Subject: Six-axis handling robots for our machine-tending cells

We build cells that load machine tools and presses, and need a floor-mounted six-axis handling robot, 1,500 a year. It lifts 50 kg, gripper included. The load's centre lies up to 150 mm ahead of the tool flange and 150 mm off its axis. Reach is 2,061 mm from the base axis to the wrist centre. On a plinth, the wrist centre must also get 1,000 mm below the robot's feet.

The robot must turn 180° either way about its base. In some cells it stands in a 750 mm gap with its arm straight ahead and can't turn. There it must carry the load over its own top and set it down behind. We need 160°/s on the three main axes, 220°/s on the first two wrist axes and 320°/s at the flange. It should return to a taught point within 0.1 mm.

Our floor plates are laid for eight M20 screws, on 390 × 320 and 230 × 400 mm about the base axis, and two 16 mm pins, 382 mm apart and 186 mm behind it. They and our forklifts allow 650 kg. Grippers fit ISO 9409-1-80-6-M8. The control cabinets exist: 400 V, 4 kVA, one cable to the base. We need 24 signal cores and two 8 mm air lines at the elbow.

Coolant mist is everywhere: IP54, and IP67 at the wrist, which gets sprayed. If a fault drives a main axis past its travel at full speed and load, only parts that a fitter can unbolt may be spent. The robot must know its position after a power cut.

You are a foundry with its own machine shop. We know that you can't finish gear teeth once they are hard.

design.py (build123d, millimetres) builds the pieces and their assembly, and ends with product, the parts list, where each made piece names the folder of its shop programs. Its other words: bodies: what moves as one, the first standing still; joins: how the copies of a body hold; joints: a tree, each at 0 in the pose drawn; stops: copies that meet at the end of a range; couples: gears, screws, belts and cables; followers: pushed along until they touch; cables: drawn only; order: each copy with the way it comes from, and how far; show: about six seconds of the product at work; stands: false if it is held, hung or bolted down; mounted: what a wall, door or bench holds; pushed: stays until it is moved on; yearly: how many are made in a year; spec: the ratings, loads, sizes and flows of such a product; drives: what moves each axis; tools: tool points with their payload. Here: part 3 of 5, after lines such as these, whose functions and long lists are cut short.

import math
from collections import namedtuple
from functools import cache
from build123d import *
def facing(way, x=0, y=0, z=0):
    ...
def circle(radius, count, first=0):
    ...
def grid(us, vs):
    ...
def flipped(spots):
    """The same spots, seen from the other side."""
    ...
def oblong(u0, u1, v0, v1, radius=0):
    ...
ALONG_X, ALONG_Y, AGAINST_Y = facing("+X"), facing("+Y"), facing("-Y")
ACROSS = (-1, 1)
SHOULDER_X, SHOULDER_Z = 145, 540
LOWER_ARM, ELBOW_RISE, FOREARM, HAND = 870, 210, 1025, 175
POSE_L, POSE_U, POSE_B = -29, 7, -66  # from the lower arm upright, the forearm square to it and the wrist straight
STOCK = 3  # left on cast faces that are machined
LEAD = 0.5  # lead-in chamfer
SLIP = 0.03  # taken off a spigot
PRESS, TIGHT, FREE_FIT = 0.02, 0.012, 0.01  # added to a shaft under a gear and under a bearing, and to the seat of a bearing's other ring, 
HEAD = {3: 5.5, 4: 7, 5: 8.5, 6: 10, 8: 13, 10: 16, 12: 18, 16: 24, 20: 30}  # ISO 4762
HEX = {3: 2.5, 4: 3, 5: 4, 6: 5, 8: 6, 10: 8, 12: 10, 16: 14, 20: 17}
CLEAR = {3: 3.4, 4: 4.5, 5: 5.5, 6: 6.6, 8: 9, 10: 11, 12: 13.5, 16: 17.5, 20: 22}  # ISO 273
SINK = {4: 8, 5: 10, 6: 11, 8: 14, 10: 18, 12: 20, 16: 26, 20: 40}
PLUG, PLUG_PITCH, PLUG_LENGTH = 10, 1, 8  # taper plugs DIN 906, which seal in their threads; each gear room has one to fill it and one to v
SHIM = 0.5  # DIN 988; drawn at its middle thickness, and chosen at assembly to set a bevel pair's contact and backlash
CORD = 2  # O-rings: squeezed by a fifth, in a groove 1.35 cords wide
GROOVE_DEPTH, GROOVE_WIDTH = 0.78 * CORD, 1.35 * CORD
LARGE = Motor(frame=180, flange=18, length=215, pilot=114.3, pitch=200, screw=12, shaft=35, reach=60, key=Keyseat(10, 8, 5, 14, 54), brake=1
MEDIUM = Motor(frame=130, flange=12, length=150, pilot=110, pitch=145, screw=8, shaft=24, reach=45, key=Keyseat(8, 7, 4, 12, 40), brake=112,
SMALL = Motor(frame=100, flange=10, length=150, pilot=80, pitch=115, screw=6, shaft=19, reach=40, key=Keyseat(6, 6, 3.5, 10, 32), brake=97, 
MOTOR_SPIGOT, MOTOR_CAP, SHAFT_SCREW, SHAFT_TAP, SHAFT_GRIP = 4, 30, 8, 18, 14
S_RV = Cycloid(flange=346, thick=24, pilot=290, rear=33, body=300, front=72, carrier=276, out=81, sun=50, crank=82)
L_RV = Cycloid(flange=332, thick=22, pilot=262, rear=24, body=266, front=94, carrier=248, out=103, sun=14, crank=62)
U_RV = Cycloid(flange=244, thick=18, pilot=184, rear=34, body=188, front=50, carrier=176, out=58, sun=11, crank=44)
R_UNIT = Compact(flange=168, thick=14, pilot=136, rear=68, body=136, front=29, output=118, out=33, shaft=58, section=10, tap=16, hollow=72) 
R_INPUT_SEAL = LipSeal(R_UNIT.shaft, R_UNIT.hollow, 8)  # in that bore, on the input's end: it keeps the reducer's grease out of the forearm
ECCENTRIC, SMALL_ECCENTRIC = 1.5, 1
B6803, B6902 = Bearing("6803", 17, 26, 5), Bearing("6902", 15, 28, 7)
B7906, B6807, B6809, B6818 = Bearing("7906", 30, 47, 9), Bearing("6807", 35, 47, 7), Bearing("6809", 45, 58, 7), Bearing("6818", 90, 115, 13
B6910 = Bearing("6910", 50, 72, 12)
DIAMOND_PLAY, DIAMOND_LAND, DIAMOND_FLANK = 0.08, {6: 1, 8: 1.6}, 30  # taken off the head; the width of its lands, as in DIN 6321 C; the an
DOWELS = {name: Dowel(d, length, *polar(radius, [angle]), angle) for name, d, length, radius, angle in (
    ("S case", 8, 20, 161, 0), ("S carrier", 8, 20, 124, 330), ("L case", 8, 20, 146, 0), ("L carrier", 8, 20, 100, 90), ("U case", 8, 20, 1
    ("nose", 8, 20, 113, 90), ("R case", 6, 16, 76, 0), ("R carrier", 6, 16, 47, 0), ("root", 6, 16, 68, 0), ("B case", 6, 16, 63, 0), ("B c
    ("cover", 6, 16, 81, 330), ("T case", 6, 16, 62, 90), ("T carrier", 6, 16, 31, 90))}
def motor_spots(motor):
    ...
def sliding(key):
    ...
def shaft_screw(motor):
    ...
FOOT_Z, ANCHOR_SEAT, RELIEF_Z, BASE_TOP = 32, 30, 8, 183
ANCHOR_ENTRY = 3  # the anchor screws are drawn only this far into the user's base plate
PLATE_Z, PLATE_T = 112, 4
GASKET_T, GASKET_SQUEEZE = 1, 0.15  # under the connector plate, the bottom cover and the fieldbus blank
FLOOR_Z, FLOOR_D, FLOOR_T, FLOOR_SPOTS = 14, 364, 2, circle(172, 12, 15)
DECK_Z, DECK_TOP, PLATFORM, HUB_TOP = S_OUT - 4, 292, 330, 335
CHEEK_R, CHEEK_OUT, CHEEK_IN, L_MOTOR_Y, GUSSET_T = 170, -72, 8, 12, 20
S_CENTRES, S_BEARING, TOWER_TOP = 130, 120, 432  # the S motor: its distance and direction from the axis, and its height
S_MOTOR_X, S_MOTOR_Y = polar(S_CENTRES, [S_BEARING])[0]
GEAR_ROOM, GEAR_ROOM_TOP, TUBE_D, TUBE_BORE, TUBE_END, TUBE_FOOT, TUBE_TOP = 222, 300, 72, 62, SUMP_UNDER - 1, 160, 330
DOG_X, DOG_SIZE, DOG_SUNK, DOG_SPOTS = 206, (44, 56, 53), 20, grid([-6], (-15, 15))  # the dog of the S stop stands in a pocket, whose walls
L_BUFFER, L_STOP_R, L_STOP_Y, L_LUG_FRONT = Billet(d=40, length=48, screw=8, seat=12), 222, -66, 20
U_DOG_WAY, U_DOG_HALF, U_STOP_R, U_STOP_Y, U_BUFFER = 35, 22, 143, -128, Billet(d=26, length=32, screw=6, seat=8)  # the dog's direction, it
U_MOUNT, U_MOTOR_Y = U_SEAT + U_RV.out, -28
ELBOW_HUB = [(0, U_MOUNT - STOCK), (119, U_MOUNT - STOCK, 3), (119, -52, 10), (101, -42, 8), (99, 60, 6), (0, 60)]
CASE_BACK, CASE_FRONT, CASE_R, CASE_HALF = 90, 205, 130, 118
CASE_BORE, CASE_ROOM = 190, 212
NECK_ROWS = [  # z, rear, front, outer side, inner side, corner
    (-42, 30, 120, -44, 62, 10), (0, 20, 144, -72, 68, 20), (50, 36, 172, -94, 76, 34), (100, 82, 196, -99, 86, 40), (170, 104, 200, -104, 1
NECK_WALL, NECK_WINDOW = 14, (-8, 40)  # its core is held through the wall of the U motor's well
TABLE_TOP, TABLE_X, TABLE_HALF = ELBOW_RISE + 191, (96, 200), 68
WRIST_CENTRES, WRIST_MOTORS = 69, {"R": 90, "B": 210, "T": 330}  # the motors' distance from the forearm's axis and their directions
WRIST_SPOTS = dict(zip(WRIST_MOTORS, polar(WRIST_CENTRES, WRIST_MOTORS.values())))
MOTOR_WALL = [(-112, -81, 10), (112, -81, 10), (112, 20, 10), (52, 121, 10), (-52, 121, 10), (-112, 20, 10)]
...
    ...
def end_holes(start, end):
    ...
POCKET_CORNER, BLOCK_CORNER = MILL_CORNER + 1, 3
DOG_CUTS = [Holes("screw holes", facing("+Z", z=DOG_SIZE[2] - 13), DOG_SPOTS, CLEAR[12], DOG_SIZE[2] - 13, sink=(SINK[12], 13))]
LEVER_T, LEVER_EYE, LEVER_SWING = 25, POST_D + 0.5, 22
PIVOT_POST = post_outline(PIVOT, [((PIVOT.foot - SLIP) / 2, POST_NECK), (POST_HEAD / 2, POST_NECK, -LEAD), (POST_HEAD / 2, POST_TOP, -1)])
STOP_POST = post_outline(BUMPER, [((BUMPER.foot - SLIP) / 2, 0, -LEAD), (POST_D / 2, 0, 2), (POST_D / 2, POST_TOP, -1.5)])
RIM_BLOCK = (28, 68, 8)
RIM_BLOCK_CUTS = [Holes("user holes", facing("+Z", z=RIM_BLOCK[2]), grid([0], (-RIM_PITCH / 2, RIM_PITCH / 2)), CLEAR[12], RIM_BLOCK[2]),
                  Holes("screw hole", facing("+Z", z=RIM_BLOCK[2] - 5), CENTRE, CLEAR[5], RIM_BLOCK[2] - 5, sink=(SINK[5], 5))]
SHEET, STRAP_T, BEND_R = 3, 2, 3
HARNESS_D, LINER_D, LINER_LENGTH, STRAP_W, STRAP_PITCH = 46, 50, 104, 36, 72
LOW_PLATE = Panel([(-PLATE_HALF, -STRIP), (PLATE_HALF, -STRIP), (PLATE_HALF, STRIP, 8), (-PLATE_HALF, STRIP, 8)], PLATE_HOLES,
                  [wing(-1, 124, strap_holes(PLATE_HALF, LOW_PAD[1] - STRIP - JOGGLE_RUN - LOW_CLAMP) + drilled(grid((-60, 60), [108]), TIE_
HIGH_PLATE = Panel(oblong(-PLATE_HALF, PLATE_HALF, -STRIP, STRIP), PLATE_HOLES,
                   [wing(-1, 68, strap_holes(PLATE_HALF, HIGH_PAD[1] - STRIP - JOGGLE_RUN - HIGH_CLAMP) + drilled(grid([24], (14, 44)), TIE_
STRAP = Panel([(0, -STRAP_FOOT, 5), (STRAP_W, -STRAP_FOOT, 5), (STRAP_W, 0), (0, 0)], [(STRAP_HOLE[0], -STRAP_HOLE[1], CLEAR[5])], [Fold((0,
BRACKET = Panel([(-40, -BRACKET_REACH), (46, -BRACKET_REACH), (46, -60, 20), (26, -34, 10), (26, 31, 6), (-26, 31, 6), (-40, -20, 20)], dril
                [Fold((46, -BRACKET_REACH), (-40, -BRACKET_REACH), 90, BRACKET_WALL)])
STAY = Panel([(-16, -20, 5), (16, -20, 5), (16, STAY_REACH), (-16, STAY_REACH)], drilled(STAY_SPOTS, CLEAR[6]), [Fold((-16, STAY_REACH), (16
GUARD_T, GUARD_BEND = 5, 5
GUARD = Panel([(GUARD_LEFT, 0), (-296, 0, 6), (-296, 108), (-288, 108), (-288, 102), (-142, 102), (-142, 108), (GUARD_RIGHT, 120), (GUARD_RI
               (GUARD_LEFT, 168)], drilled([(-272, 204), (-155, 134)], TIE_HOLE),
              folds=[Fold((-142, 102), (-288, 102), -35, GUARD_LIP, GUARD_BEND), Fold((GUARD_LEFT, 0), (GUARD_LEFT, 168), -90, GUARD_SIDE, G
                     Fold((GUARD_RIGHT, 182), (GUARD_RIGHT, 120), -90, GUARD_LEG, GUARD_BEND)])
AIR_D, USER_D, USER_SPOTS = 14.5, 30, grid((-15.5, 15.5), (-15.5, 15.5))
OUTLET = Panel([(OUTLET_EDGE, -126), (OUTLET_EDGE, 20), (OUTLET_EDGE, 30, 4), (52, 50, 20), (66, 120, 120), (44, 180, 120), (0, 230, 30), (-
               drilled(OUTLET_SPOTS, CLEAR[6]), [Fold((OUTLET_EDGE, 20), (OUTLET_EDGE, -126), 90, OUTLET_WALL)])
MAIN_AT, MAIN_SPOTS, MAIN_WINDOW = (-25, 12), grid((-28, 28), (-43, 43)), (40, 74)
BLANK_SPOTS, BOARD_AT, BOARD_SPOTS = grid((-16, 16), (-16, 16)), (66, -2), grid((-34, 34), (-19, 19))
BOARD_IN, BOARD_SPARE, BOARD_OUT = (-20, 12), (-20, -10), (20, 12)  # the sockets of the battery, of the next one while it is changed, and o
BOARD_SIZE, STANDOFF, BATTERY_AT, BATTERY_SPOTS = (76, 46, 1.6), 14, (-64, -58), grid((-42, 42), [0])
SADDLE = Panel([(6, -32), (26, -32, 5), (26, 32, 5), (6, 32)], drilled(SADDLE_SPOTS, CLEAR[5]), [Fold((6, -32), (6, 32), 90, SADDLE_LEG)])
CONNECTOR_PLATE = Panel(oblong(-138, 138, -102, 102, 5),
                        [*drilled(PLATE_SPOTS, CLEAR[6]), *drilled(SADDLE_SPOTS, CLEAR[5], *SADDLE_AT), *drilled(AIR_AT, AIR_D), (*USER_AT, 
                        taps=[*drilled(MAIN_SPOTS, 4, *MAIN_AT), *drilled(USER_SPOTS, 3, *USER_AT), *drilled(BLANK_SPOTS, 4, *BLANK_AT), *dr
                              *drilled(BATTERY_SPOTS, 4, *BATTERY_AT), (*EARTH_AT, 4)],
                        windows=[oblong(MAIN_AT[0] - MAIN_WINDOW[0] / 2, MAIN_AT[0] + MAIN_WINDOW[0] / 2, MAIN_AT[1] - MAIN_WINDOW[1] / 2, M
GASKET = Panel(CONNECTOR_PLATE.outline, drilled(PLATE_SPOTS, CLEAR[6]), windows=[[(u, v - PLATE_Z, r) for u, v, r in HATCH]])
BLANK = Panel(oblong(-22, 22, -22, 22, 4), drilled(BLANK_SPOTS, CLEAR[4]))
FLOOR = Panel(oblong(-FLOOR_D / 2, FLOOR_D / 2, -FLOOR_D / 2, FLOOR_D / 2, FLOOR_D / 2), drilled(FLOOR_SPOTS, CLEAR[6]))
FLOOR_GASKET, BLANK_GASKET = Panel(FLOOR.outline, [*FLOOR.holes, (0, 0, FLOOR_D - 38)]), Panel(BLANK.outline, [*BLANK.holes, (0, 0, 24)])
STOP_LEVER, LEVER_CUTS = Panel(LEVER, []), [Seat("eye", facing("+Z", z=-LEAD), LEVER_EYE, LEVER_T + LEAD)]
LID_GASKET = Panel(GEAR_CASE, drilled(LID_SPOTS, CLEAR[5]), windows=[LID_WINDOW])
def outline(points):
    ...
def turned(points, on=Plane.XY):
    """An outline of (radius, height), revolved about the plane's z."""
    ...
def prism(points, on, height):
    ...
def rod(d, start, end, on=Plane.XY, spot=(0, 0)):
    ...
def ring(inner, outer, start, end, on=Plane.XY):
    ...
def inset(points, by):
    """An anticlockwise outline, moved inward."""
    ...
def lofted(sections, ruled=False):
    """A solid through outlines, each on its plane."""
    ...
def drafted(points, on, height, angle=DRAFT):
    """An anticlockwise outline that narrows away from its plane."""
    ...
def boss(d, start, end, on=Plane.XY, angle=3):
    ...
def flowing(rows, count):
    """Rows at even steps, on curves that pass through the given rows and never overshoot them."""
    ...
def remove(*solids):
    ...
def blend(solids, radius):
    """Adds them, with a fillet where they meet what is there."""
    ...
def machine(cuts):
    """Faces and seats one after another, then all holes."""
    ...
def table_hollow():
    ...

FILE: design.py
def dog_section(y, spread):
    across = (-U_DOG_WIDTH / 2, U_DOG_WIDTH / 2)
    return facing("-Y", y=y), [(p.X, p.Z, 3) for seat, way in zip(U_BUFFER_SEATS, (1, -1)) for p in (seat.from_local_coords((u * way, 0, spread)) for u in across)]


@cache
def elbow_skin():
    axis = facing("+X", z=ELBOW_RISE)
    with BuildPart() as skin:
        add(turned([(0, CASE_BACK), (CASE_R - 6, CASE_BACK, 4), (CASE_R - 4, CASE_FRONT - 26, 8), (CASE_R, CASE_FRONT - 20, 4), (CASE_R, CASE_FRONT + STOCK), (0, CASE_FRONT + STOCK)], axis))
        blend(lofted([(facing("+Z", z=z), oblong(*rest)) for z, *rest in flowing(NECK_ROWS, 9)]), 8)
        blend(prism(oblong(*TABLE_X, -TABLE_HALF, TABLE_HALF, 12), facing("+Z", z=300), TABLE_TOP + STOCK - 300), 12)
        remove(*table_hollow())
        remove(*[prism(oblong(side * CASE_HALF, side * 150, -100, 100), axis, 300) for side in ACROSS])
        add(prism(MOTOR_WALL, axis.offset(CASE_BACK - STOCK), 20 + STOCK))
        add(turned(ELBOW_HUB, ALONG_Y))
        blend(prism(oblong(-34, 34, -30, 30, 8), facing("-Y", GUARD_FOOT[0], -90, GUARD_FOOT[2]), -90 - GUARD_FOOT[1] + STOCK), 6)
        blend(prism(oblong(-29, 29, -36, 36, 8), facing("+Y", OUTLET_FOOT[0], 100, OUTLET_FOOT[2]), OUTLET_FOOT[1] - 100 + STOCK), 6)
        add(prism(ELBOW_LUG, facing("-Y", y=-32), 20))
        add([boss(NECK_BOSS, -6, NECK_BOSS_TOP, Plane(NECK_FRONT.location * Pos(*spot)), 12) for spot in NECK_BOSSES])
        add(drafted(CHIN, facing("+Z", z=ELBOW_RISE - CASE_R + 12), -16, 5))
        add(lofted([dog_section(*row) for row in U_DOG_ROWS], ruled=True))
    return skin.part


@cache
def elbow_room():
    axis, floor = facing("+X", z=ELBOW_RISE), U_MOUNT + U_RV.rear + 2
    with BuildPart() as room:
        add(lofted([(facing("+Z", z=z), inset(oblong(*rest[:4], rest[4] + 4), NECK_WALL)) for z, *rest in flowing(NECK_ROWS, 17)[1:12]]))
        remove(turned([(0, -120), (124, -120), (124, -64), (99, -52), (99, NECK_WINDOW[0]), (0, NECK_WINDOW[0])], ALONG_Y), rod(198, NECK_WINDOW[1], 120, ALONG_Y))
        remove(turned([(0, 0), (CASE_ROOM / 2 + 12, 0), (CASE_ROOM / 2 + 12, CASE_FRONT - 42), (CASE_R, CASE_FRONT - 30), (CASE_R, CASE_FRONT), (0, CASE_FRONT)], axis))
        remove(lofted([dog_section(*row) for row in U_DOG_ROWS[-2:]], ruled=True))
        add(turned([(0, CASE_BACK + 18), (CASE_ROOM / 2, CASE_BACK + 18, 6), (CASE_ROOM / 2, CASE_FRONT - 30, 4), (CASE_BORE / 2 - STOCK, CASE_FRONT - 24),
                    (CASE_BORE / 2 - STOCK, CASE_FRONT + 30), (0, CASE_FRONT + 30)], axis))
        add([rod(70, CASE_BACK - 30, CASE_BACK + 30, axis, spot) for spot in WRIST_SPOTS.values()])
        add(turned([(0, U_MOUNT - 30), (U_RV.pilot / 2 - STOCK, U_MOUNT - 30), (U_RV.pilot / 2 - STOCK, floor - STOCK), (83, floor - STOCK), (83, U_MOTOR_Y - 22, 6), (MEDIUM.pilot / 2 - STOCK, U_MOTOR_Y - 22),
                    (MEDIUM.pilot / 2 - STOCK, U_MOTOR_Y + STOCK), (86.5, U_MOTOR_Y + STOCK), (88, 90), (0, 90)], ALONG_Y))
    return room.part


def make_elbow_housing():
    with BuildPart() as elbow:
        add(elbow_skin())
        remove(elbow_room())
        machine(ELBOW_CUTS)
    return elbow.part


def make_nose():
    with BuildPart() as nose:
        add(turned(NOSE))
        add(prism(oblong(-CASE_HALF, CASE_HALF, -200, 200), Plane.XY, 400), mode=Mode.INTERSECT)
        machine(NOSE_CUTS)
    return nose.part

def make_output_ring():
    with BuildPart() as output:
        add(turned(R_RING))
        machine(R_RING_CUTS)
    return output.part


@cache
def forearm_skin():
    with BuildPart() as skin:
        add(turned(FOREARM_SKIN, ALONG_X))
        remove(*[Rot(turn, 0, 0) * prism(SCOOP, facing("-Y", y=70), 140) for turn in (0, 180)])
        remove(prism(SIDE_SCOOP, facing("+Z", z=-70), 140))
        rib = turned(FOREARM_RIB, ALONG_X) & prism([(-20, 40), (20, 40), (13, 85), (-13, 85)], ALONG_X, FOREARM)
        add([Rot(90 * k, 0, 0) * rib for k in range(4)])
        for x, ramp in zip(USER_PADS, (44, 24)):
            blend(lofted([(facing("+Z", x, 0, 28), oblong(-ramp, ramp, -40, 40, 10)), (facing("+Z", x, 0, USER_Z + STOCK), oblong(-9, 9, -34, 34, 7))], ruled=True), 10)
        blend([drafted(oblong(-17, 17, -10, 10, 4), facing(way, ROOT_X + 27, 0, j * (ROOT_R - 4)), 15, 5) for way, j in (("+Z", 1), ("-Z", -1))], 2)  # zero marks
        add(turned(BARREL, facing("+Y", FOREARM)))
    return skin.part


@cache
def forearm_room():
    with BuildPart() as room:
        add(turned(FOREARM_ROOM, ALONG_X))
        add(turned(BARREL_ROOM, facing("+Y", FOREARM)))
    return room.part


def make_forearm():
    with BuildPart() as forearm:
        add(forearm_skin())
        remove(forearm_room())
        machine(FOREARM_CUTS)
    return forearm.part


@cache
def wrist_skin():
    # the fork is cut back to where the forearm's neck lies at the ends of the B axis
    slant = math.radians(180 - B_SWING)
    tip, far = (NECK_HALF + 2) / math.sin(slant), 110
    wedge = [(tip, 0), (tip + far / math.tan(slant), far), (-far, far), (-far, -far), (tip + far / math.tan(slant), -far)]
    with BuildPart() as skin:
        add(lofted([(facing("+X", x), oblong(y0, y1, -half, half, corner)) for x, y0, y1, half, corner in flowing(WRIST_ROWS, 8)]))
        remove(prism(wedge, facing("+Y", y=-TUBE_R - 3), 200))
        add(turned([(0, RING_OUT - STOCK), (RING_R, RING_OUT - STOCK), (RING_R, RING_IN, 6), (0, RING_IN)], ALONG_Y))
        blend(prism(GEAR_CASE, facing("+Y", y=FORK_Y + 2), CASE_RIM + STOCK - FORK_Y - 2), 3)
        remove(turned(FORK_ROOM, ALONG_Y))
    return skin.part


@cache
def wrist_room():
    with BuildPart() as room:
        add(rod(RING_BORE - 2 * STOCK, RING_OUT - 30, RING_IN + 5, ALONG_Y))
    return room.part


def make_wrist_body():
    with BuildPart() as wrist:
        add(wrist_skin())
        remove(wrist_room())
        machine(WRIST_CUTS)
    return wrist.part


def make_wrist_cover():
    with BuildPart() as cover:
        add(turned(COVER))
        machine(COVER_CUTS)
    return cover.part


def make_gear_lid():
    with BuildPart() as lid:
        add(prism(GEAR_CASE, facing("+Z", z=CASE_RIM), CASE_LID - CASE_RIM))
        chamfer(lid.faces().sort_by(Axis.Z)[-1].edges(), LID_CHAMFER)
        machine(LID_CUTS)
    return lid.part


def make_tool_flange():
    with BuildPart() as flange:
        add(turned(FLANGE))
        machine([FLANGE_SIDE, *FLANGE_CUTS])
    return flange.part


# ---------------------------------------------------------------- gears and shafts
def tooth_half_angle(module, teeth, radius):
    """Half of what an involute tooth spans at that radius, in radians."""
    def involute(angle):
        return math.tan(angle) - angle

    pitch, pressure = module * teeth / 2, math.radians(PRESSURE_ANGLE)
    return (math.pi * module / 2 - BACKLASH / 2) / (2 * pitch) + involute(pressure) - involute(math.acos(min(1, pitch * math.cos(pressure) / radius)))


def spur_gaps(gear):
    """What the hob takes out; a tooth stands on +x."""
    root = gear.module * (gear.teeth / 2 - 1.25)
    flank = []
    for k in range(7):
        radius = root + (tip(gear) + 0.2 - root) * k / 6
        angle = math.pi / gear.teeth - tooth_half_angle(gear.module, gear.teeth, radius)
        flank.append((radius * math.cos(angle), radius * math.sin(angle)))
    other = flipped(flank)
    gap = Face(Wire([Edge.make_spline([Vector(*p) for p in flank]), Edge.make_line(flank[-1], (tip(gear) + 2, 0)), Edge.make_line((tip(gear) + 2, 0), other[-1]),
                     Edge.make_spline([Vector(*p) for p in other]), Edge.make_line(other[0], flank[0])]))
    gap = Pos(0, 0, gear.start - 0.1) * Solid.extrude(gap, (0, 0, gear.end - gear.start + 0.2))
    return [Rot(0, 0, 360 * (k + 0.5) / gear.teeth) * gap for k in range(gear.teeth)]


def bevel_flank(gear):
    """(half width of a gap, height over the pitch cone) at the teeth's large end, from the root up; the teeth of the back cone's spur gear."""
    teeth = gear.teeth / math.cos(cone_angle(gear))
    pitch, flank = gear.module * teeth / 2, []
    for k in range(9):
        radius = pitch + gear.module * (-1.3 + 2.6 * k / 8)
        angle = math.pi / teeth - tooth_half_angle(gear.module, teeth, radius)
        flank.append((radius * math.sin(angle), radius * math.cos(angle) - pitch))
    return flank


def bevel_point(gear, back, across, height):
    radius, z = on_cone(gear, back, height / gear.module)
    return Vector(radius, across * (1 - back / cone_distance(gear)), z)


def bevel_gaps(gear):
    """Straight teeth that run toward the apex; a gap lies on +x."""
    sections = []
    for back in (-0.5, gear.width + 0.5):
        left, right = ([bevel_point(gear, back, side * across, height) for across, height in bevel_flank(gear)] for side in ACROSS)
        sections.append(Wire([Edge.make_spline(left), Edge.make_line(left[-1], right[-1]), Edge.make_spline(right[::-1]), Edge.make_line(right[0], left[0])]))
    gap = Solid.make_loft(sections, ruled=True)
    return [Rot(0, 0, 360 * k / gear.teeth) * gap for k in range(gear.teeth)]


def key_body(key, shaft, proud=0):
    """A round-ended key in its seat, or with proud the seat itself."""
    seat = oblong(-key.width / 2, key.width / 2, key.start, key.end, key.width / 2)
    return prism(seat, facing("+X", shaft / 2 - key.depth), key.depth + proud if proud else key.height)


def keyway_top(key, bore):
    return bore / 2 + key.height - key.depth + 0.3


def keyway(key, bore, start, end):
    return prism(oblong(0, keyway_top(key, bore), -key.width / 2, key.width / 2), facing("+Z", z=start), end - start)


def groove(d, width, end):
    return ring(d, d + 30, end - width, end)


def seal_groove(d, at):
    """An O-ring's groove in a spigot: its diameter, width and end."""
    return round(d - 1.6 * CORD, 1), 2.65, at + 2.65 / 2


def span(points):
    return min(p[1] for p in points), max(p[1] for p in points)


def pinion(gear, points, motor):
    with BuildPart() as part:
        add(turned(points))
        remove(*spur_gaps(gear))
        remove(keyway(sliding(motor.key), motor.shaft, 0, motor.key.end + 2))
    return part.part


def keyed_gear(gaps, points, key, bore, cuts=()):
    with BuildPart() as part:
        add(turned(points))
        if cuts:
            machine(cuts)
        remove(*gaps)
        remove(keyway(key, bore, *span(points)))
    return part.part


def make_s_pinion():
    return pinion(S_PINION, S_PINION_OUTLINE, LARGE)


def make_r_pinion():
    return pinion(WRIST_PINIONS["R"], WRIST_PINION_OUTLINES["R"], SMALL)


def make_b_pinion():
    return pinion(WRIST_PINIONS["B"], WRIST_PINION_OUTLINES["B"], SMALL)


def make_t_pinion():
    return pinion(WRIST_PINIONS["T"], WRIST_PINION_OUTLINES["T"], SMALL)


def make_r_gear():
    return keyed_gear(spur_gaps(WRIST_GEARS["R"]), WRIST_GEAR_OUTLINES["R"], WRIST_KEYS["R"], WRIST_SEATS["R"])


def make_b_gear():
    return keyed_gear(spur_gaps(WRIST_GEARS["B"]), WRIST_GEAR_OUTLINES["B"], WRIST_KEYS["B"], WRIST_SEATS["B"])


def make_t_gear():
    return keyed_gear(spur_gaps(WRIST_GEARS["T"]), WRIST_GEAR_OUTLINES["T"], WRIST_KEYS["T"], WRIST_SEATS["T"])


@cache
def make_transfer_gear():
    return keyed_gear(spur_gaps(TRANSFER_GEAR), TRANSFER_OUTLINE, stub_key(0), STUB, TRANSFER_CUTS)


def make_centre_gear():
    with BuildPart() as gear:
        add(turned(CENTRE_GEAR_OUTLINE))
        machine(CENTRE_GEAR_CUTS)
        remove(*spur_gaps(CENTRE_GEAR))
    return gear.part


@cache
def make_t_bevel_gear():
    return keyed_gear(bevel_gaps(T_BEVEL), T_BEVEL_OUTLINE, stub_key(0), STUB)


def make_b_bevel_gear():
    return keyed_gear(bevel_gaps(B_BEVEL), B_BEVEL_OUTLINE, stub_key(0), STUB)


def make_b_bevel_pinion():
    with BuildPart() as gear:
        add(turned(B_PINION_OUTLINE))
        remove(*bevel_gaps(B_PINION))
        remove(key_body(B_PINION_KEY, B_SHANK, 1))
    return gear.part


def make_drive_tube():
    with BuildPart() as tube:
        add(turned(DRIVE_TUBE))
        remove(groove(*TUBE_CLIP))
        remove(key_body(WRIST_KEYS["B"], TUBE_SEAT, 1), keyway(B_PINION_KEY, B_SHANK, TUBE_SOCKET, DRIVE_TUBE_END))
    return tube.part


def shaft(points, keys):
    with BuildPart() as part:
        add(turned(points))
        remove(*[key_body(key, STUB, 1) for key in keys])
        machine(end_holes(*span(points)))
    return part.part


def make_drive_shaft():
    return shaft(DRIVE_SHAFT, DRIVE_SHAFT_KEYS)


@cache
def make_cross_shaft():
    return shaft(CROSS_SHAFT, CROSS_SHAFT_KEYS)


@cache
def make_bearing_sleeve():
    with BuildPart() as sleeve:
        add(turned(SLEEVE))
        remove(groove(*seal_groove(SLEEVE_D, SLEEVE_SEAL_AT)))
        machine(SLEEVE_CUTS)
    return sleeve.part


def make_cable_tube():
    with BuildPart() as tube:
        add(turned(CABLE_TUBE))
        remove(*[groove(*seal_groove(TUBE_D, z)) for z in TUBE_SEALS])
    return tube.part


# ---------------------------------------------------------------- stops and blocks
def block(size, corner, cuts):
    with BuildPart() as part:
        with BuildSketch():
            RectangleRounded(size[0], size[1], corner)
        extrude(amount=size[2])
        chamfer(part.faces().sort_by(Axis.Z)[-1].edges(), LEAD)
        machine(cuts)
    return part.part


def make_stop_dog():
    return block(DOG_SIZE, POCKET_CORNER, DOG_CUTS)


def make_zero_block():
    return block(ZERO_BLOCK, POCKET_CORNER, ZERO_BLOCK_CUTS)


@cache
def make_rim_block():
    return block(RIM_BLOCK, BLOCK_CORNER, RIM_BLOCK_CUTS)


def make_pivot_post():
    with BuildPart() as post:
        add(turned(PIVOT_POST))
    return post.part


@cache
def make_stop_post():
    with BuildPart() as post:
        add(turned(STOP_POST))
    return post.part


def crush_buffer(billet):
    with BuildPart() as part:
        add(turned(billet_outline(billet)))
    return part.part


@cache
def make_buffer():
    return crush_buffer(L_BUFFER)


@cache
def make_elbow_buffer():
    return crush_buffer(U_BUFFER)


# ---------------------------------------------------------------- sheet metal
def edge_plane(on, fold):
    along = Vector(*fold.end) - Vector(*fold.start)
    return Plane(on.location * Pos(*fold.start) * Rot(0, 0, math.degrees(math.atan2(along.Y, along.X)))), along.length


def hinge_height(fold, thickness):
    return thickness + fold.radius if fold.angle > 0 else -fold.radius


def beyond_fold(on, fold, thickness=SHEET):
    """The plane of the panel that a fold carries."""
    height = hinge_height(fold, thickness)
    return Plane(edge_plane(on, fold)[0].location * Pos(0, 0, height) * Rot(fold.angle, 0, 0) * Pos(0, 0, -height))


def panels(panel, thickness, on):
    """Adds a panel, its bends and the panels beyond them."""
    add(prism(panel.outline, on, thickness))
    openings = [rod(d, 0, thickness, on, (u, v)) for u, v, d in (*panel.holes, *panel.taps)] + [prism(w, on, thickness) for w in panel.windows]
    if openings:
        remove(*openings)
    for fold in panel.folds:
        edge, length = edge_plane(on, fold)
        hinge = Axis((0, 0, hinge_height(fold, thickness)), (math.copysign(1, fold.angle), 0, 0))
        add(edge * Solid.revolve(Plane.XZ * outline(oblong(0, length, 0, thickness)), abs(fold.angle), hinge))
        panels(fold.panel, thickness, beyond_fold(on, fold, thickness))


def folded(panel, thickness=SHEET):
    with BuildPart() as part:
        panels(panel, thickness, Plane.XY)
    return part.part


def make_lower_harness_plate():
    return folded(LOW_PLATE)


def make_upper_harness_plate():
    return folded(HIGH_PLATE)


@cache
def make_harness_clamp():
    return folded(STRAP, STRAP_T)


def make_turret_bracket():
    return folded(BRACKET)


def make_harness_stay():
    return folded(STAY)


def make_elbow_guard():
    return folded(GUARD, GUARD_T)


def make_outlet_plate():
    return folded(OUTLET)


def make_connector_plate():
    return folded(CONNECTOR_PLATE, PLATE_T)


def make_plate_gasket():
    return folded(GASKET, GASKET_T)


def make_lid_gasket():
    return folded(LID_GASKET, LID_GASKET_T)


def make_floor_gasket():
    return folded(FLOOR_GASKET, GASKET_T)


def make_blank_gasket():
    return folded(BLANK_GASKET, GASKET_T)


def make_harness_saddle():
    return folded(SADDLE)


def make_fieldbus_blank():
    return folded(BLANK, FLOOR_T)


def make_bottom_cover():
    return folded(FLOOR, FLOOR_T)


def make_stop_lever():
    with BuildPart() as lever:
        panels(STOP_LEVER, LEVER_T, Plane.XY)
        machine(LEVER_CUTS)
    return lever.part


def battery_board():
    """With its three sockets; the diodes aren't drawn."""
    with BuildPart() as board:
        with BuildSketch():
            Rectangle(*BOARD_SIZE[:2])
            with Locations(*BOARD_SPOTS):
                Circle(1.6, mode=Mode.SUBTRACT)
        extrude(amount=BOARD_SIZE[2])
        add([prism(oblong(u - 6, u + 6, v - 4, v + 4), facing("+Z", z=1), 6) for u, v in (BOARD_IN, BOARD_SPARE, BOARD_OUT)])
    return board.part


# ---------------------------------------------------------------- standard parts
def hexagon(across, start, end):
    return prism(circle(across / math.sqrt(3), 6), facing("+Z", z=start), end - start)


@cache
def screw(d, length):
    with BuildPart() as part:
        add(turned([(0, -length), (d / 2, -length, -0.5), (d / 2, 0), (HEAD[d] / 2, 0), (HEAD[d] / 2, d, -d / 10), (0, d)]))
        remove(hexagon(HEX[d], 0.45 * d, d))
    return part.part


@cache
def lock_nut():
    """ISO 7040 M5."""
    with BuildPart() as part:
        add([hexagon(8, 0, 4.7), turned([(0, 4.7), (3.75, 4.7), (3.75, 6.2, -0.5), (0, 6.2)])])
        remove(rod(5, 0, 6.2))
    return part.part


@cache
def earth_lug():
    """A ring terminal on its toothed washer; the barrel points to +x."""
    with BuildPart() as part:
        add([rod(9, 0, 2), prism(oblong(0, 8, -2.5, 2.5), facing("+Z", z=1), 1), rod(5, 7, 17, facing("+X", z=3.2))])
        remove(rod(4.3, 0, 2))
    return part.part


@cache
def grease_plug():
    """Its taper thread is drawn at the gauge diameter."""
    with BuildPart() as part:
        add(turned([(0, -PLUG_LENGTH), (PLUG / 2, -PLUG_LENGTH, -0.6), (PLUG / 2, 0), (0, 0)]))
        remove(hexagon(5, -4, 0))
    return part.part


@cache
def washer(inner, outer, thickness):
    return ring(inner, outer, 0, thickness)


@cache
def parallel_key(key):
    return key_body(key._replace(start=0, end=key.end - key.start), 2 * key.depth)


@cache
def circlip(groove_d, outer, thickness):
    with BuildPart() as part:
        add(ring(groove_d, outer, -thickness, 0))
        remove(prism(oblong(-outer, 0, -2, 2), facing("+Z", z=-thickness), thickness))
    return part.part


@cache
def o_ring(mean):
    return Solid.make_torus(mean / 2, CORD / 2)


def race(bearing):
    """The outside of the inner ring."""
    return bearing.bore + 0.32 * (bearing.outer - bearing.bore)


def raceway(bearing, radius):
    """The groove in which the balls run, which ties the two rings together along the axis."""
    return [(radius, 0.25 * bearing.width), (radius - 0.8, 0.4 * bearing.width), (radius - 0.8, 0.6 * bearing.width), (radius, 0.75 * bearing.width)]


@cache
def inner_ring(bearing):
    outside = race(bearing) / 2
    return turned([(bearing.bore / 2, 0), (outside, 0), *raceway(bearing, outside), (outside, bearing.width), (bearing.bore / 2, bearing.width)])


@cache
def outer_ring(bearing):
    """With the balls and their seals."""
    inside = race(bearing) / 2 + 0.05
    return turned([(inside, 0), (bearing.outer / 2, 0, -0.3), (bearing.outer / 2, bearing.width, -0.3), (inside, bearing.width), *raceway(bearing, inside)[::-1]])

def caged(bearing):
    """The outer ring and the balls in their cage, as two pieces."""
    inside, outside = race(bearing) / 2, (bearing.outer + bearing.bore - race(bearing)) / 2
    return turned(oblong(outside, bearing.outer / 2, 0, bearing.width)), turned([(inside + 0.02, 0.3), (outside - 0.02, 0.3), (outside - 0.02, bearing.width - 0.3), (inside + 0.02, bearing.width - 0.3),
                                                                                   *raceway(bearing, inside + 0.02)[::-1]])


def lip_seal(shaft_d, bore, width):
    """Its open side, at z = 0, looks at the grease."""
    lip, rim, wall = shaft_d / 2, bore / 2, min(1.5, (bore - shaft_d) / 6)
    return turned([(lip, 1), (lip + wall, 0.6), (lip + wall, width - 1.4), (rim - wall, width - 1.4), (rim - wall, 0), (rim + 0.1, 0), (rim + 0.1, width), (lip + 0.6, width)])


def wave_spring():
    return ring(SPRING_BORE, SPRING_D, 0, SPRING_FITTED)


def bore_circlip(groove_d, inner, thickness):
    with BuildPart() as part:
        add(ring(inner, groove_d, 0, thickness))
        remove(prism(oblong(-groove_d, 0, -6, 6), Plane.XY, thickness))
    return part.part


@cache
def dowel_pin(d, length):
    return turned([(0, 0), (d / 2, 0, -LEAD), (d / 2, length, -LEAD), (0, length)])


@cache
def diamond_pin(d, length):
    """Its shank lies under z = 0 and its head over it, with the lands on y."""
    head, land, slope = (d - DIAMOND_PLAY) / 2, DIAMOND_LAND[d] / 2, math.tan(math.radians(DIAMOND_FLANK))
    apex = math.sqrt(head ** 2 - land ** 2) + land / slope
    with BuildPart() as part:
        add(turned([(0, 0), (head, 0), (head, length / 2, -LEAD), (0, length / 2)]))
        add(prism([(apex * slope, 0), (0, apex), (-apex * slope, 0), (0, -apex)], Plane.XY, length), mode=Mode.INTERSECT)
        add(turned([(0, -length / 2), ((d + TIGHT) / 2, -length / 2, -LEAD), ((d + TIGHT) / 2, 0), (0, 0)]))
    return part.part


def end_cap():
    return turned([(0, CAP_T - 1.5), (CAP_D / 2 - 2, CAP_T - 1.5), (CAP_D / 2 - 2, 0), (CAP_D / 2 + 0.1, 0), (CAP_D / 2 + 0.1, CAP_T, -0.5), (0, CAP_T)])


@cache
def liner(bore):
    return ring(bore, LINER_D, -LINER_LENGTH / 2, LINER_LENGTH / 2)


# ---------------------------------------------------------------- connectors (origin: on the outer face of their panel)
def main_connector():
    with BuildPart() as part:
        add(prism(oblong(-35, 35, -50, 50, 4), Plane.XY, 5))
        add(prism(oblong(-22, 22, -42, 42, 5), Plane.XY, 29))
        add(prism(oblong(-19, 19, -36, 36, 3), Plane.XY, -26))
        add([prism(oblong(i * 24 - 2, i * 24 + 2, -30, 30, 1), facing("+Z", z=12), 14) for i in ACROSS])  # the locking lever
        remove(prism(oblong(-18, 18, -38, 38, 3), facing("+Z", z=14), 20))
        add([rod(2.5, 13, 24, spot=spot) for spot in grid((-10, 0, 10), range(-30, 31, 12))])
        remove(*[rod(CLEAR[4], 0, 5, spot=spot) for spot in MAIN_SPOTS])
    return part.part


@cache
def user_connector():
    with BuildPart() as part:
        add(prism(oblong(-20, 20, -20, 20, 4), Plane.XY, 3))
        add(turned([(0, -16), (USER_D / 2 - 0.5, -16), (USER_D / 2 - 0.5, 3), (16, 3), (16, 20, -1), (13, 20), (13, 12), (0, 12)]))
        remove(*[rod(CLEAR[3], 0, 3, spot=spot) for spot in USER_SPOTS])
    return part.part


@cache
def air_union():
    with BuildPart() as part:
        add(hexagon(19, 0, 12))
        add(rod(14, -22, 0))
        remove(rod(8, -22, 12))
    return part.part


def union_plug():
    return turned([(0, -4), (4.02, -4, -LEAD), (4.02, 12), (6, 12), (6, 16, 1), (0, 16)])


@cache
def union_nut():
    return hexagon(19, 0, 5) - rod(14, 0, 5)


@cache
def standoff():
    with BuildPart() as part:
        add(hexagon(5.5, 0, STANDOFF))
        add(rod(3, -PLATE_T, 0))
        remove(rod(3, STANDOFF - 7, STANDOFF))
    return part.part


def battery_pack():
    with BuildPart() as part:
        add(prism(oblong(-48, 48, -7, 7, 3), Plane.XY, 2))
        add(prism(oblong(-16, 16, 0, 17, 4), facing("+X", -29), 58))
        remove(*[rod(CLEAR[4], 0, 2, spot=spot) for spot in BATTERY_SPOTS])
    return part.part


# ---------------------------------------------------------------- servo motors (origin: the flange's face; the shaft points to +z, the power plug stands on +x)
def seal_size(unit):
    """The mean diameter of the O-ring round a motor's or a reducer's pilot."""
    return round(unit.pilot) + 6


def face_groove(mean, z, way):
    return ring(mean - GROOVE_WIDTH, mean + GROOVE_WIDTH, *sorted((z, z + way * GROOVE_DEPTH)))


def motor_sizes(motor):
    """Where the stator's frame ends, the width across its flats, and the width and outside of its bearings."""
    return -round(0.72 * motor.length), min(motor.frame, motor.pitch - HEAD[motor.screw] - 4), round(motor.frame / 11), round(0.42 * motor.frame)


def octagon(across):
    return [(*p, 6) for p in circle(across / 2 / math.cos(math.pi / 8), 8, 22.5)]


def power_plug(motor):
    end, across, _, _ = motor_sizes(motor)
    return Vector(across / 2 + 14, 0, end - 30)


def encoder_plug(motor):
    return Vector(0, motor.tail / 2 + 16, -motor.length - MOTOR_CAP / 2)


@cache
def motor_frame(motor):
    end, across, width, seat = motor_sizes(motor)
    half, plug = motor.frame / 2, power_plug(motor)
    with BuildPart() as part:
        add(prism(oblong(-half, half, -half, half, 0.16 * motor.frame), Plane.XY, -motor.flange))
        add(prism(octagon(across), Plane.XY, end))
        add(turned([(0, 0), ((motor.pilot - SLIP) / 2, 0), ((motor.pilot - SLIP) / 2, MOTOR_SPIGOT, -LEAD), (0, MOTOR_SPIGOT)]))
        add(prism(oblong(across / 2 - 1, plug.X + 11, -17, 17, 3), facing("+Z", z=end - 16), 30))
        add(rod(20, plug.Z, end, spot=(plug.X, 0)))
        remove(rod(0.86 * across, end + width + 2, -motor.flange - 4), rod(motor.shaft + 0.4, end, MOTOR_SPIGOT))
        remove(rod(seat, -motor.flange - 4, -motor.flange - 4 + width), rod(seat, end + 2, end + width + 2))
        remove(face_groove(seal_size(motor), 0, -1), *[rod(CLEAR[motor.screw], -motor.flange, 0, spot=spot) for spot in motor_spots(motor)])
    return part.part


@cache
def motor_winding(motor):
    end, across, width, _ = motor_sizes(motor)
    return turned(oblong(0.26 * across, 0.43 * across, end + width + 5, -motor.flange - 7, 4))


@cache
def motor_rotor(motor):
    end, across, width, _ = motor_sizes(motor)
    with BuildPart() as part:
        add(turned([(0, -motor.length + 3), (motor.shaft / 2, -motor.length + 3), (motor.shaft / 2, motor.reach, -LEAD), (0, motor.reach)]))
        add(rod(0.52 * across - 1.5, end + width + 14, -motor.flange - 16))  # magnets
        add(rod(0.7 * motor.brake, end - 10, end - 6))  # brake disc
        add([rod(8, -motor.length - 12, -motor.length + 3), rod(0.55 * motor.tail, -motor.length - 13, -motor.length - 12)])  # code disc
        add(key_body(motor.key, motor.shaft))
        remove(rod(shaft_screw(motor), motor.reach - SHAFT_TAP, motor.reach))
    return part.part


@cache
def motor_bearing(motor):
    _, _, width, seat = motor_sizes(motor)
    return ring(motor.shaft + 0.04, seat - 0.04, 0.05, width - 0.05)


@cache
def motor_brake(motor):
    end, _, _, _ = motor_sizes(motor)
    with BuildPart() as part:
        add(prism(octagon(motor.brake), facing("+Z", z=end), -motor.length - end))
        chamfer(part.faces().sort_by(Axis.Z)[0].edges(), 3)
        remove(rod(0.7 * motor.brake + 2, end - 10.3, end - 5.7), rod(motor.shaft + 2, -motor.length + 2, end), rod(10, -motor.length, end))
    return part.part


@cache
def motor_encoder(motor):
    plug = encoder_plug(motor)
    with BuildPart() as part:
        add(turned([(0, -motor.length - MOTOR_CAP), (motor.tail / 2 - 1, -motor.length - MOTOR_CAP, 4), (motor.tail / 2, -motor.length), (0, -motor.length)]))
        add(rod(16, 0, plug.Y, facing("+Y", z=plug.Z)))
        remove(rod(motor.tail - 8, -motor.length - 15, -motor.length), rod(motor.tail - 12, -motor.length - MOTOR_CAP + 3, -motor.length - 17))
    return part.part


def motor_bearings(motor):
    end, _, _, _ = motor_sizes(motor)
    return [Pos(0, 0, -motor.flange - 4) * motor_bearing(motor), Pos(0, 0, end + 2) * motor_bearing(motor)]


# ---------------------------------------------------------------- reducers (origin: the case's mounting face; the output looks to +z); their teeth aren't drawn
def cycloid_sizes(unit):
    """The case's bore radius, the main bearings' section, where the front one ends, and the middle and width of the discs."""
    section, front = (14, unit.out - 26) if unit.pilot > 200 else (10, unit.out - 22)
    return min(unit.pilot, unit.body) / 2 - 9, section, front, (front - unit.rear + 2) / 2, round((unit.out + unit.rear) / 6.5)


def case_outline(unit, inside):
    return [((unit.pilot - SLIP) / 2, -unit.rear, -LEAD), ((unit.pilot - SLIP) / 2, 0), (unit.flange / 2, 0, -LEAD), (unit.flange / 2, unit.thick, -1), (unit.body / 2, unit.thick),
            (unit.body / 2, unit.front, -1), *inside]


def dowel_bore(name, z):
    d, length, spot, _ = DOWELS[name]
    return rod(d, z - length / 2 - 0.5, z + length / 2 + 0.5, spot=spot)


def cycloid_case(axis, unit, spots, d):
    bore, section, front, _, _ = cycloid_sizes(unit)
    back = -unit.rear + 2 + section
    with BuildPart() as part:
        add(turned(case_outline(unit, [(unit.carrier / 2 + 0.4, unit.front), (unit.carrier / 2 + 0.4, front - 0.3), (bore, front - 0.3), (bore, front - section - 0.05), (bore - 5, front - section - 0.05),
                                       (bore - 5, back + 0.05), (bore, back + 0.05), (bore, -unit.rear)])))
        remove(*[rod(CLEAR[d], 0, unit.thick, spot=spot) for spot in spots], face_groove(seal_size(unit), 0, 1), dowel_bore(f"{axis} case", 0))
    return part.part


def cycloid_carrier(axis, unit, planets, taps, bore_outline):
    bore, section, front, middle, disc = cycloid_sizes(unit)
    with BuildPart() as part:
        add(turned([(0, -unit.rear), (bore - section, -unit.rear), (bore - section, front), ((unit.carrier - SLIP) / 2, front), ((unit.carrier - SLIP) / 2, unit.out, -LEAD), (0, unit.out)]))
        remove(rod(unit.carrier, middle - disc - 1, middle + disc + 1))
        add([rod(0.5 * unit.crank, middle - disc - 1, middle + disc + 1, spot=spot) for spot in circle(unit.crank * 1.1, 3, planets + 60)])
        cranks = circle(unit.crank, 3, planets)
        remove(*[rod(0.36 * unit.crank + 0.1, -unit.rear + 3, unit.out, spot=spot) for spot in cranks])
        remove(*[rod(2 * (unit.crank - unit.sun) + 3, unit.out - 18, unit.out, spot=spot) for spot in cranks])
        remove(turned(bore_outline), dowel_bore(f"{axis} carrier", unit.out))
        remove(face_groove(unit.carrier - 6, unit.out, -1), *[rod(d, unit.out - depth, unit.out, spot=spot) for spots, d, depth in taps for spot in spots])
    return part.part


@cache
def cycloid_crank(unit):
    """A crankshaft with its two eccentrics and its planet gear."""
    _, _, _, middle, disc = cycloid_sizes(unit)
    with BuildPart() as part:
        add(rod(0.36 * unit.crank, -unit.rear + 4, unit.out - 3))
        add([rod(0.52 * unit.crank, middle + i * 0.3, middle + i * (disc + 0.3), spot=(i * ECCENTRIC, 0)) for i in ACROSS])
        add(rod(2 * (unit.crank - unit.sun) - 0.6, unit.out - 16, unit.out - 5))
    return part.part


@cache
def cycloid_disc(unit, planets, centre):
    bore, _, _, _, disc = cycloid_sizes(unit)
    with BuildPart() as part:
        add(rod(2 * (bore - 5.3 - ECCENTRIC), 0, disc))
        remove(rod(centre + 2 * ECCENTRIC + 2, 0, disc), *[rod(0.52 * unit.crank + 0.1, 0, disc, spot=spot) for spot in circle(unit.crank, 3, planets)])
        remove(*[rod(0.5 * unit.crank + 2 * ECCENTRIC + 1, 0, disc, spot=spot) for spot in circle(unit.crank * 1.1, 3, planets + 60)])
    return part.part


def cycloid_discs(unit, planets, centre):
    _, _, _, middle, disc = cycloid_sizes(unit)
    return [Pos(i * ECCENTRIC, 0, middle + i * (disc / 2 + 0.3) - disc / 2) * cycloid_disc(unit, planets, centre) for i in ACROSS]


def cycloid_cranks(unit, planets):
    return [Pos(*spot) * cycloid_crank(unit) for spot in circle(unit.crank, 3, planets)]


def main_bearings(unit):
    bore, section, front, _, _ = cycloid_sizes(unit)
    one = turned(oblong(bore - section, bore - 0.1, 0, section, 1))
    return [Pos(0, 0, z) * one for z in (front - section, -unit.rear + 2)]


def input_gear(unit, motor, motor_z, screw_length):
    """The sun pinion that a solid reducer comes with, bored for the motor's shaft."""
    end, hub = motor_z + motor.reach, motor.shaft / 2 + 7
    head = end + screw_length - SHAFT_GRIP
    with BuildPart() as part:
        add(turned([(motor.shaft / 2, motor_z + 6, -LEAD), (hub, motor_z + 6), (hub, end + 8, -2), (unit.sun, end + 8), (unit.sun, unit.out - 4), (SINK[SHAFT_SCREW] / 2, unit.out - 4),
                    (SINK[SHAFT_SCREW] / 2, head), (CLEAR[SHAFT_SCREW] / 2, head), (CLEAR[SHAFT_SCREW] / 2, end), (motor.shaft / 2, end)]))
        remove(keyway(sliding(motor.key), motor.shaft, motor_z, end - 2))
    return part.part


def input_bore(unit, motor, motor_z):
    step = motor_z + motor.reach + 10
    return [(0, -unit.rear), (motor.shaft / 2 + 8, -unit.rear), (motor.shaft / 2 + 8, step), (unit.sun + 1, step), (unit.sun + 1, unit.out), (0, unit.out)]


def s_input():
    """The hollow reducer's centre pinion, with the flange that takes the centre gear."""
    top = S_RV.out + 12
    with BuildPart() as part:
        add(turned([(39, S_RV.out - 37), (45, S_RV.out - 37), (45, S_RV.out - 24), (S_RV.sun, S_RV.out - 24), (S_RV.sun, top - 9), (65, top - 9), (65, top),
                    (45 - SLIP / 2, top), (45 - SLIP / 2, top + 6, -LEAD), (39, top + 6)]))
        remove(*[rod(6, top - 9, top, spot=spot) for spot in CENTRE_GEAR_SPOTS])
    return part.part


def compact_sizes(unit):
    """The case's bore radius, where the front bearing ends and the rear one, and the middle and width of the discs."""
    front, back = unit.out - unit.tap - 2, unit.section + 1 - unit.rear
    return min(unit.pilot, unit.body) / 2 - 5, front, back, (front - unit.section + back) / 2, min(16, (front - unit.section - back) / 2 - 1)


def disc_sizes(unit):
    """A disc's hole and outside, the radius at which the carrier's posts pass through it, and their diameter."""
    hole, outside = unit.shaft + 4 + 4 * SMALL_ECCENTRIC + 0.4, 2 * (compact_sizes(unit)[0] - 3.3 - SMALL_ECCENTRIC)
    return hole, outside, round((hole + outside) / 4), round((outside - hole) / 5)


def input_seal_at():
    """The floor of the lip seal's seat in R's carrier."""
    return compact_sizes(R_UNIT)[1] - 3 - R_INPUT_SEAL.width


def compact_case(axis, unit, spots, d):
    bore, front, back, _, _ = compact_sizes(unit)
    lip, pins = unit.output / 2 + 0.4, front - unit.section - 0.05
    step = front + math.copysign(0.3, bore - lip)
    with BuildPart() as part:
        add(turned(case_outline(unit, [(lip, unit.front), (lip, step), (bore, step), (bore, pins), (bore - 3, pins), (bore - 3, back + 0.05), (bore, back + 0.05), (bore, -unit.rear)])))
        remove(*[rod(CLEAR[d], 0, unit.thick, spot=spot) for spot in spots], face_groove(seal_size(unit), 0, 1), dowel_bore(f"{axis} case", 0))
    return part.part


def compact_carrier(axis, unit, spots, d, seal, recess=0):
    """Grease passes it from the input's side through two holes, which in a solid unit lead on to its centre."""
    bore, front, _, middle, disc = compact_sizes(unit)
    _, _, radius, post = disc_sizes(unit)
    solid = unit is not R_UNIT
    floor = front - 3 if solid else input_seal_at()
    with BuildPart() as part:
        add(turned([(unit.shaft / 2 + 0.05, -unit.rear), (bore - unit.section, -unit.rear), (bore - unit.section, front), ((unit.output - SLIP) / 2, front), ((unit.output - SLIP) / 2, unit.out, -LEAD),
                    (unit.hollow / 2, unit.out), (unit.hollow / 2, floor), (unit.shaft / 2 + 0.05, floor)]))
        remove(rod(unit.flange, middle - disc - 0.7, middle + disc + 0.7))
        add([rod(post, middle - disc - 0.7, middle + disc + 0.7, spot=spot) for spot in circle(radius, 6, 30)])
        remove(*[rod(5, -unit.rear, front + 3 if solid else middle, spot=spot) for spot in circle(radius, 2)])
        if solid:
            remove(rod(4, -radius, radius, facing("+X", z=front)))
        if recess:
            remove(rod(recess, unit.out - 4, unit.out))
        remove(face_groove(seal, unit.out, -1), dowel_bore(f"{axis} carrier", unit.out), *[rod(d, unit.out - unit.tap, unit.out, spot=spot) for spot in spots])
    return part.part


def compact_bearings(unit):
    bore, front, back, _, _ = compact_sizes(unit)
    one = turned(oblong(bore - unit.section, bore - 0.1, -unit.section, 0, 1))
    return [Pos(0, 0, z) * one for z in (front, back)]


def compact_discs(unit):
    _, _, _, middle, disc = compact_sizes(unit)
    hole, outside, radius, post = disc_sizes(unit)
    with BuildPart() as part:
        add(ring(hole, outside, 0, disc))
        remove(*[rod(post + 2 * SMALL_ECCENTRIC + 0.1, 0, disc, spot=spot) for spot in circle(radius, 6, 30)], *[rod(6, 0, disc, spot=spot) for spot in circle(radius, 2)])
    return [Pos(i * SMALL_ECCENTRIC, 0, middle + i * (disc / 2 + 0.3) - disc / 2) * part.part for i in ACROSS]


def eccentrics(unit):
    _, _, _, middle, disc = compact_sizes(unit)
    return [rod(unit.shaft + 4, middle, middle + i * (disc + 0.6), spot=(i * SMALL_ECCENTRIC, 0)) for i in ACROSS]


def solid_input(unit, shoulder, end):
    """The eccentric shaft, with the stub and keyseat that take a bevel gear."""
    top = compact_sizes(unit)[1] - 3.1
    with BuildPart() as part:
        add(turned([(0, end), ((STUB + PRESS) / 2, end, -LEAD), ((STUB + PRESS) / 2, shoulder), (unit.shaft / 2, shoulder), (unit.shaft / 2, top), (0, top)]))
        add(eccentrics(unit))
        remove(key_body(stub_key(shoulder - 11.5), STUB, 1), rod(STUB_SCREW, end, end + STUB_TAP))
    return part.part


def hollow_input():
    end, shoulder, top = R_INPUT_END - R_INPUT_LIP - R_MOUNT, R_HUB_END - R_MOUNT, compact_sizes(R_UNIT)[1] - 3.1
    floor, seat = TUBE_SEAL_AT + TUBE_SEAL_T - R_MOUNT, housing(B6807) + FREE_FIT / 2  # the pressed gear closes the seat by as much
    with BuildPart() as part:
        add(turned([(0, end), ((R_SEAT + PRESS) / 2, end, -LEAD), ((R_SEAT + PRESS) / 2, shoulder), (R_SEAT / 2 + 2.5, shoulder), (R_SEAT / 2 + 2.5, shoulder + 10), (R_UNIT.shaft / 2, shoulder + 10),
                    (R_UNIT.shaft / 2, top), (0, top)]))
        add(eccentrics(R_UNIT))
        remove(turned([(0, end), (seat + LEAD, end), (seat, end + LEAD), (seat, floor), (R_INPUT_BORE / 2, floor), (R_INPUT_BORE / 2, top), (0, top)]))
        remove(Pos(0, 0, -R_MOUNT) * groove(*R_CLIP))
        add(Pos(0, 0, -R_MOUNT) * key_body(WRIST_KEYS["R"], R_SEAT))
    return part.part


# ---------------------------------------------------------------- where everything stands
def at(frame, way, x=0, y=0, z=0, turn=0):
    return frame * facing(way, x, y, z).location * Rot(0, 0, turn)


def up(frame, z):
    return frame * Pos(0, 0, z)


def meshing(gear, mate, direction, turn=0):
    """How far a mate that lies in that direction is turned, to fall in with a gear that is turned so far."""
    return direction + 180 + (180 - (turn - direction) * gear.teeth) / mate.teeth


GROUND, OVER = Pos(0, 0, ANCHOR_ENTRY), Rot(180, 0, 0)
SHOULDER = GROUND * Pos(SHOULDER_X, 0, SHOULDER_Z)
ARM = SHOULDER * Rot(0, POSE_L, 0)
ELBOW = ARM * Pos(0, 0, LOWER_ARM) * Rot(0, -POSE_U, 0)
FORE = ELBOW * Pos(0, 0, ELBOW_RISE)
FORE_END = FORE * Pos(FOREARM, 0, 0)
WRIST = FORE_END * Rot(0, -POSE_B, 0)
R_AXIS, APEX, T_AXIS, COVER_SIDE, LID_SIDE = at(FORE, "+X"), at(FORE_END, "+X"), at(WRIST, "+X"), at(WRIST, "-Y"), at(WRIST, "+Y")
LID_AT = up(LID_SIDE, LID_GASKET_T - LID_SQUEEZE)

S_CASE, L_CASE, U_CASE = up(GROUND, BASE_TOP), at(SHOULDER, "-Y", y=CHEEK_OUT), at(ELBOW, "-Y", y=U_MOUNT)
L_CARRIER, U_CARRIER = at(ARM, "-Y", y=CHEEK_OUT), at(ARM, "-Y", 0, U_MOUNT, LOWER_ARM)
R_CASE, B_CASE, T_CASE, B_OUTPUT = up(R_AXIS, R_MOUNT), at(FORE_END, "-Y", y=B_MOUNT), up(T_AXIS, T_MOUNT), up(COVER_SIDE, -B_MOUNT)
L_MOTOR_Z, U_MOTOR_Z, L_END_SCREW, U_END_SCREW = CHEEK_OUT - L_MOTOR_Y, U_MOUNT - U_MOTOR_Y, 110, 80
MAIN_MOTORS = [at(GROUND, "-Z", S_MOTOR_X, S_MOTOR_Y, TOWER_TOP, 180), up(L_CASE, L_MOTOR_Z) * Rot(0, 0, 180)]  # of S and L
MAIN_ROTORS = [at(GROUND, "-Z", S_MOTOR_X, S_MOTOR_Y, TOWER_TOP, -meshing(CENTRE_GEAR, S_PINION, S_BEARING)), up(L_CASE, L_MOTOR_Z)]
U_MOTOR, U_ROTOR = up(U_CASE, U_MOTOR_Z) * Rot(0, 0, 90), up(U_CASE, U_MOTOR_Z)
SMALL_MOTORS = [at(FORE, "+X", CASE_BACK, *WRIST_SPOTS[axis], plugs) for axis, plugs in zip("RBT", (0, 180, 0))]
SMALL_ROTORS = [at(FORE, "+X", CASE_BACK, *WRIST_SPOTS[axis], meshing(WRIST_GEARS[axis], WRIST_PINIONS[axis], WRIST_MOTORS[axis])) for axis in "RBT"]

HALF_TOOTH = 180 / T_BEVEL.teeth
CROSS_TURNS = [HALF_TOOTH + POSE_B, meshing(TRANSFER_GEAR, TRANSFER_GEAR, 0, HALF_TOOTH + POSE_B) - 3 * 360 / TRANSFER_GEAR.teeth]  # both with their key holes over the screws
SLEEVES = [at(WRIST, "+Y", x) for x in (0, TRANSFER)]
CROSS_SHAFTS = [sleeve * Rot(0, 0, turn) for sleeve, turn in zip(SLEEVES, CROSS_TURNS)]
B_INPUT, T_INPUT = at(FORE_END, "-Y", turn=180), at(WRIST, "+X", TRANSFER, turn=HALF_TOOTH - CROSS_TURNS[1])  # at their cones' apex
T_BEVELS = [APEX, *[place * OVER for place in (*CROSS_SHAFTS, T_INPUT)]]
GEAR_ENDS = [up(R_AXIS, WRIST_GEARS["T"].start) * OVER, *[up(place, -T_FRONT) for place in T_BEVELS], *[up(place, TRANSFER_GEAR.end) for place in CROSS_SHAFTS], up(B_INPUT * OVER, -B_BEVEL_FRONT)]
STUB_KEYS = [place * Pos(STUB / 2 - key.depth, 0, key.start) for place, keys in ((R_AXIS, DRIVE_SHAFT_KEYS), *[(p, CROSS_SHAFT_KEYS) for p in CROSS_SHAFTS],
                                                                                 (T_INPUT, [stub_key(T_BACK - 11.5)]), (B_INPUT, [stub_key(B_BEVEL_BACK - 11.5)])) for key in keys]
FLAT_KEYS = [place * Pos(d / 2 - key.depth, 0, key.start) for place, d, key in ((R_AXIS, TUBE_SEAT, WRIST_KEYS["B"]), (APEX, B_SHANK, B_PINION_KEY))]
BEARINGS = {B6818: [up(GROUND, GEAR_ROOM_TOP)], B6807: [up(R_AXIS, R_INPUT_END)], B6803: [up(R_AXIS, SHAFT_BEARING_AT)], B7906: [up(R_AXIS, DRIVE_TUBE_END + k * B7906.width) for k in (0, 1)],
            B6809: [at(FORE_END, "+Y", y=FORK_BEARING_AT)], B6910: [up(MAIN_ROTORS[0], S_PINION.start - B6910.width)],
            B6902: [*[up(sleeve, z) for sleeve in SLEEVES for z in (T_BACK, SLEEVE_END - B6902.width)], up(APEX, -T_BACK - B6902.width)]}  # the fifth carries the drive shaft in the B pinion
GEAR_SHIMS = [*[up(place, -T_BACK) for place in T_BEVELS], up(B_INPUT * OVER, -B_BEVEL_BACK)]
BEARING_SHIMS = [up(R_AXIS, z) for z in (PINION_SHOULDER, PINION_CLIP[2] - SHIM)]
GROMMETS = [GROUND, up(GROUND, TUBE_END + HUB_TOP) * OVER]
# Each dowel: its body, and the face in which its middle lies
DOWEL_SEATS = {"S case": ("base", S_CASE), "S carrier": ("turret", up(S_CASE, S_RV.out)), "L case": ("turret", L_CASE), "L carrier": ("lower arm", up(L_CARRIER, L_RV.out)),
               "U case": ("elbow", U_CASE), "U carrier": ("lower arm", up(U_CARRIER, U_RV.out)), "nose": ("elbow", up(R_AXIS, CASE_FRONT)), "R case": ("elbow", R_CASE),
               "R carrier": ("forearm", up(R_AXIS, R_OUT)), "root": ("forearm", up(R_AXIS, ROOT_X)), "B case": ("forearm", B_CASE), "B carrier": ("wrist", up(COVER_SIDE, B_OUT)),
               "cover": ("wrist", up(COVER_SIDE, -RING_OUT)), "T case": ("wrist", T_CASE), "T carrier": ("flange", up(T_AXIS, T_OUT))}
# The piece that holds a dowel's shank, and the way that its head then looks along that face's z
DOWEL_HOLDERS = {**{f"{axis} {part}": (f"{axis} reducer {part}-1", side) for axis in "SLURBT" for part, side in (("case", -1), ("carrier", 1))},
                 "nose": ("Nose-1", -1), "root": ("Output ring-1", 1), "cover": ("Wrist body-1", 1)}
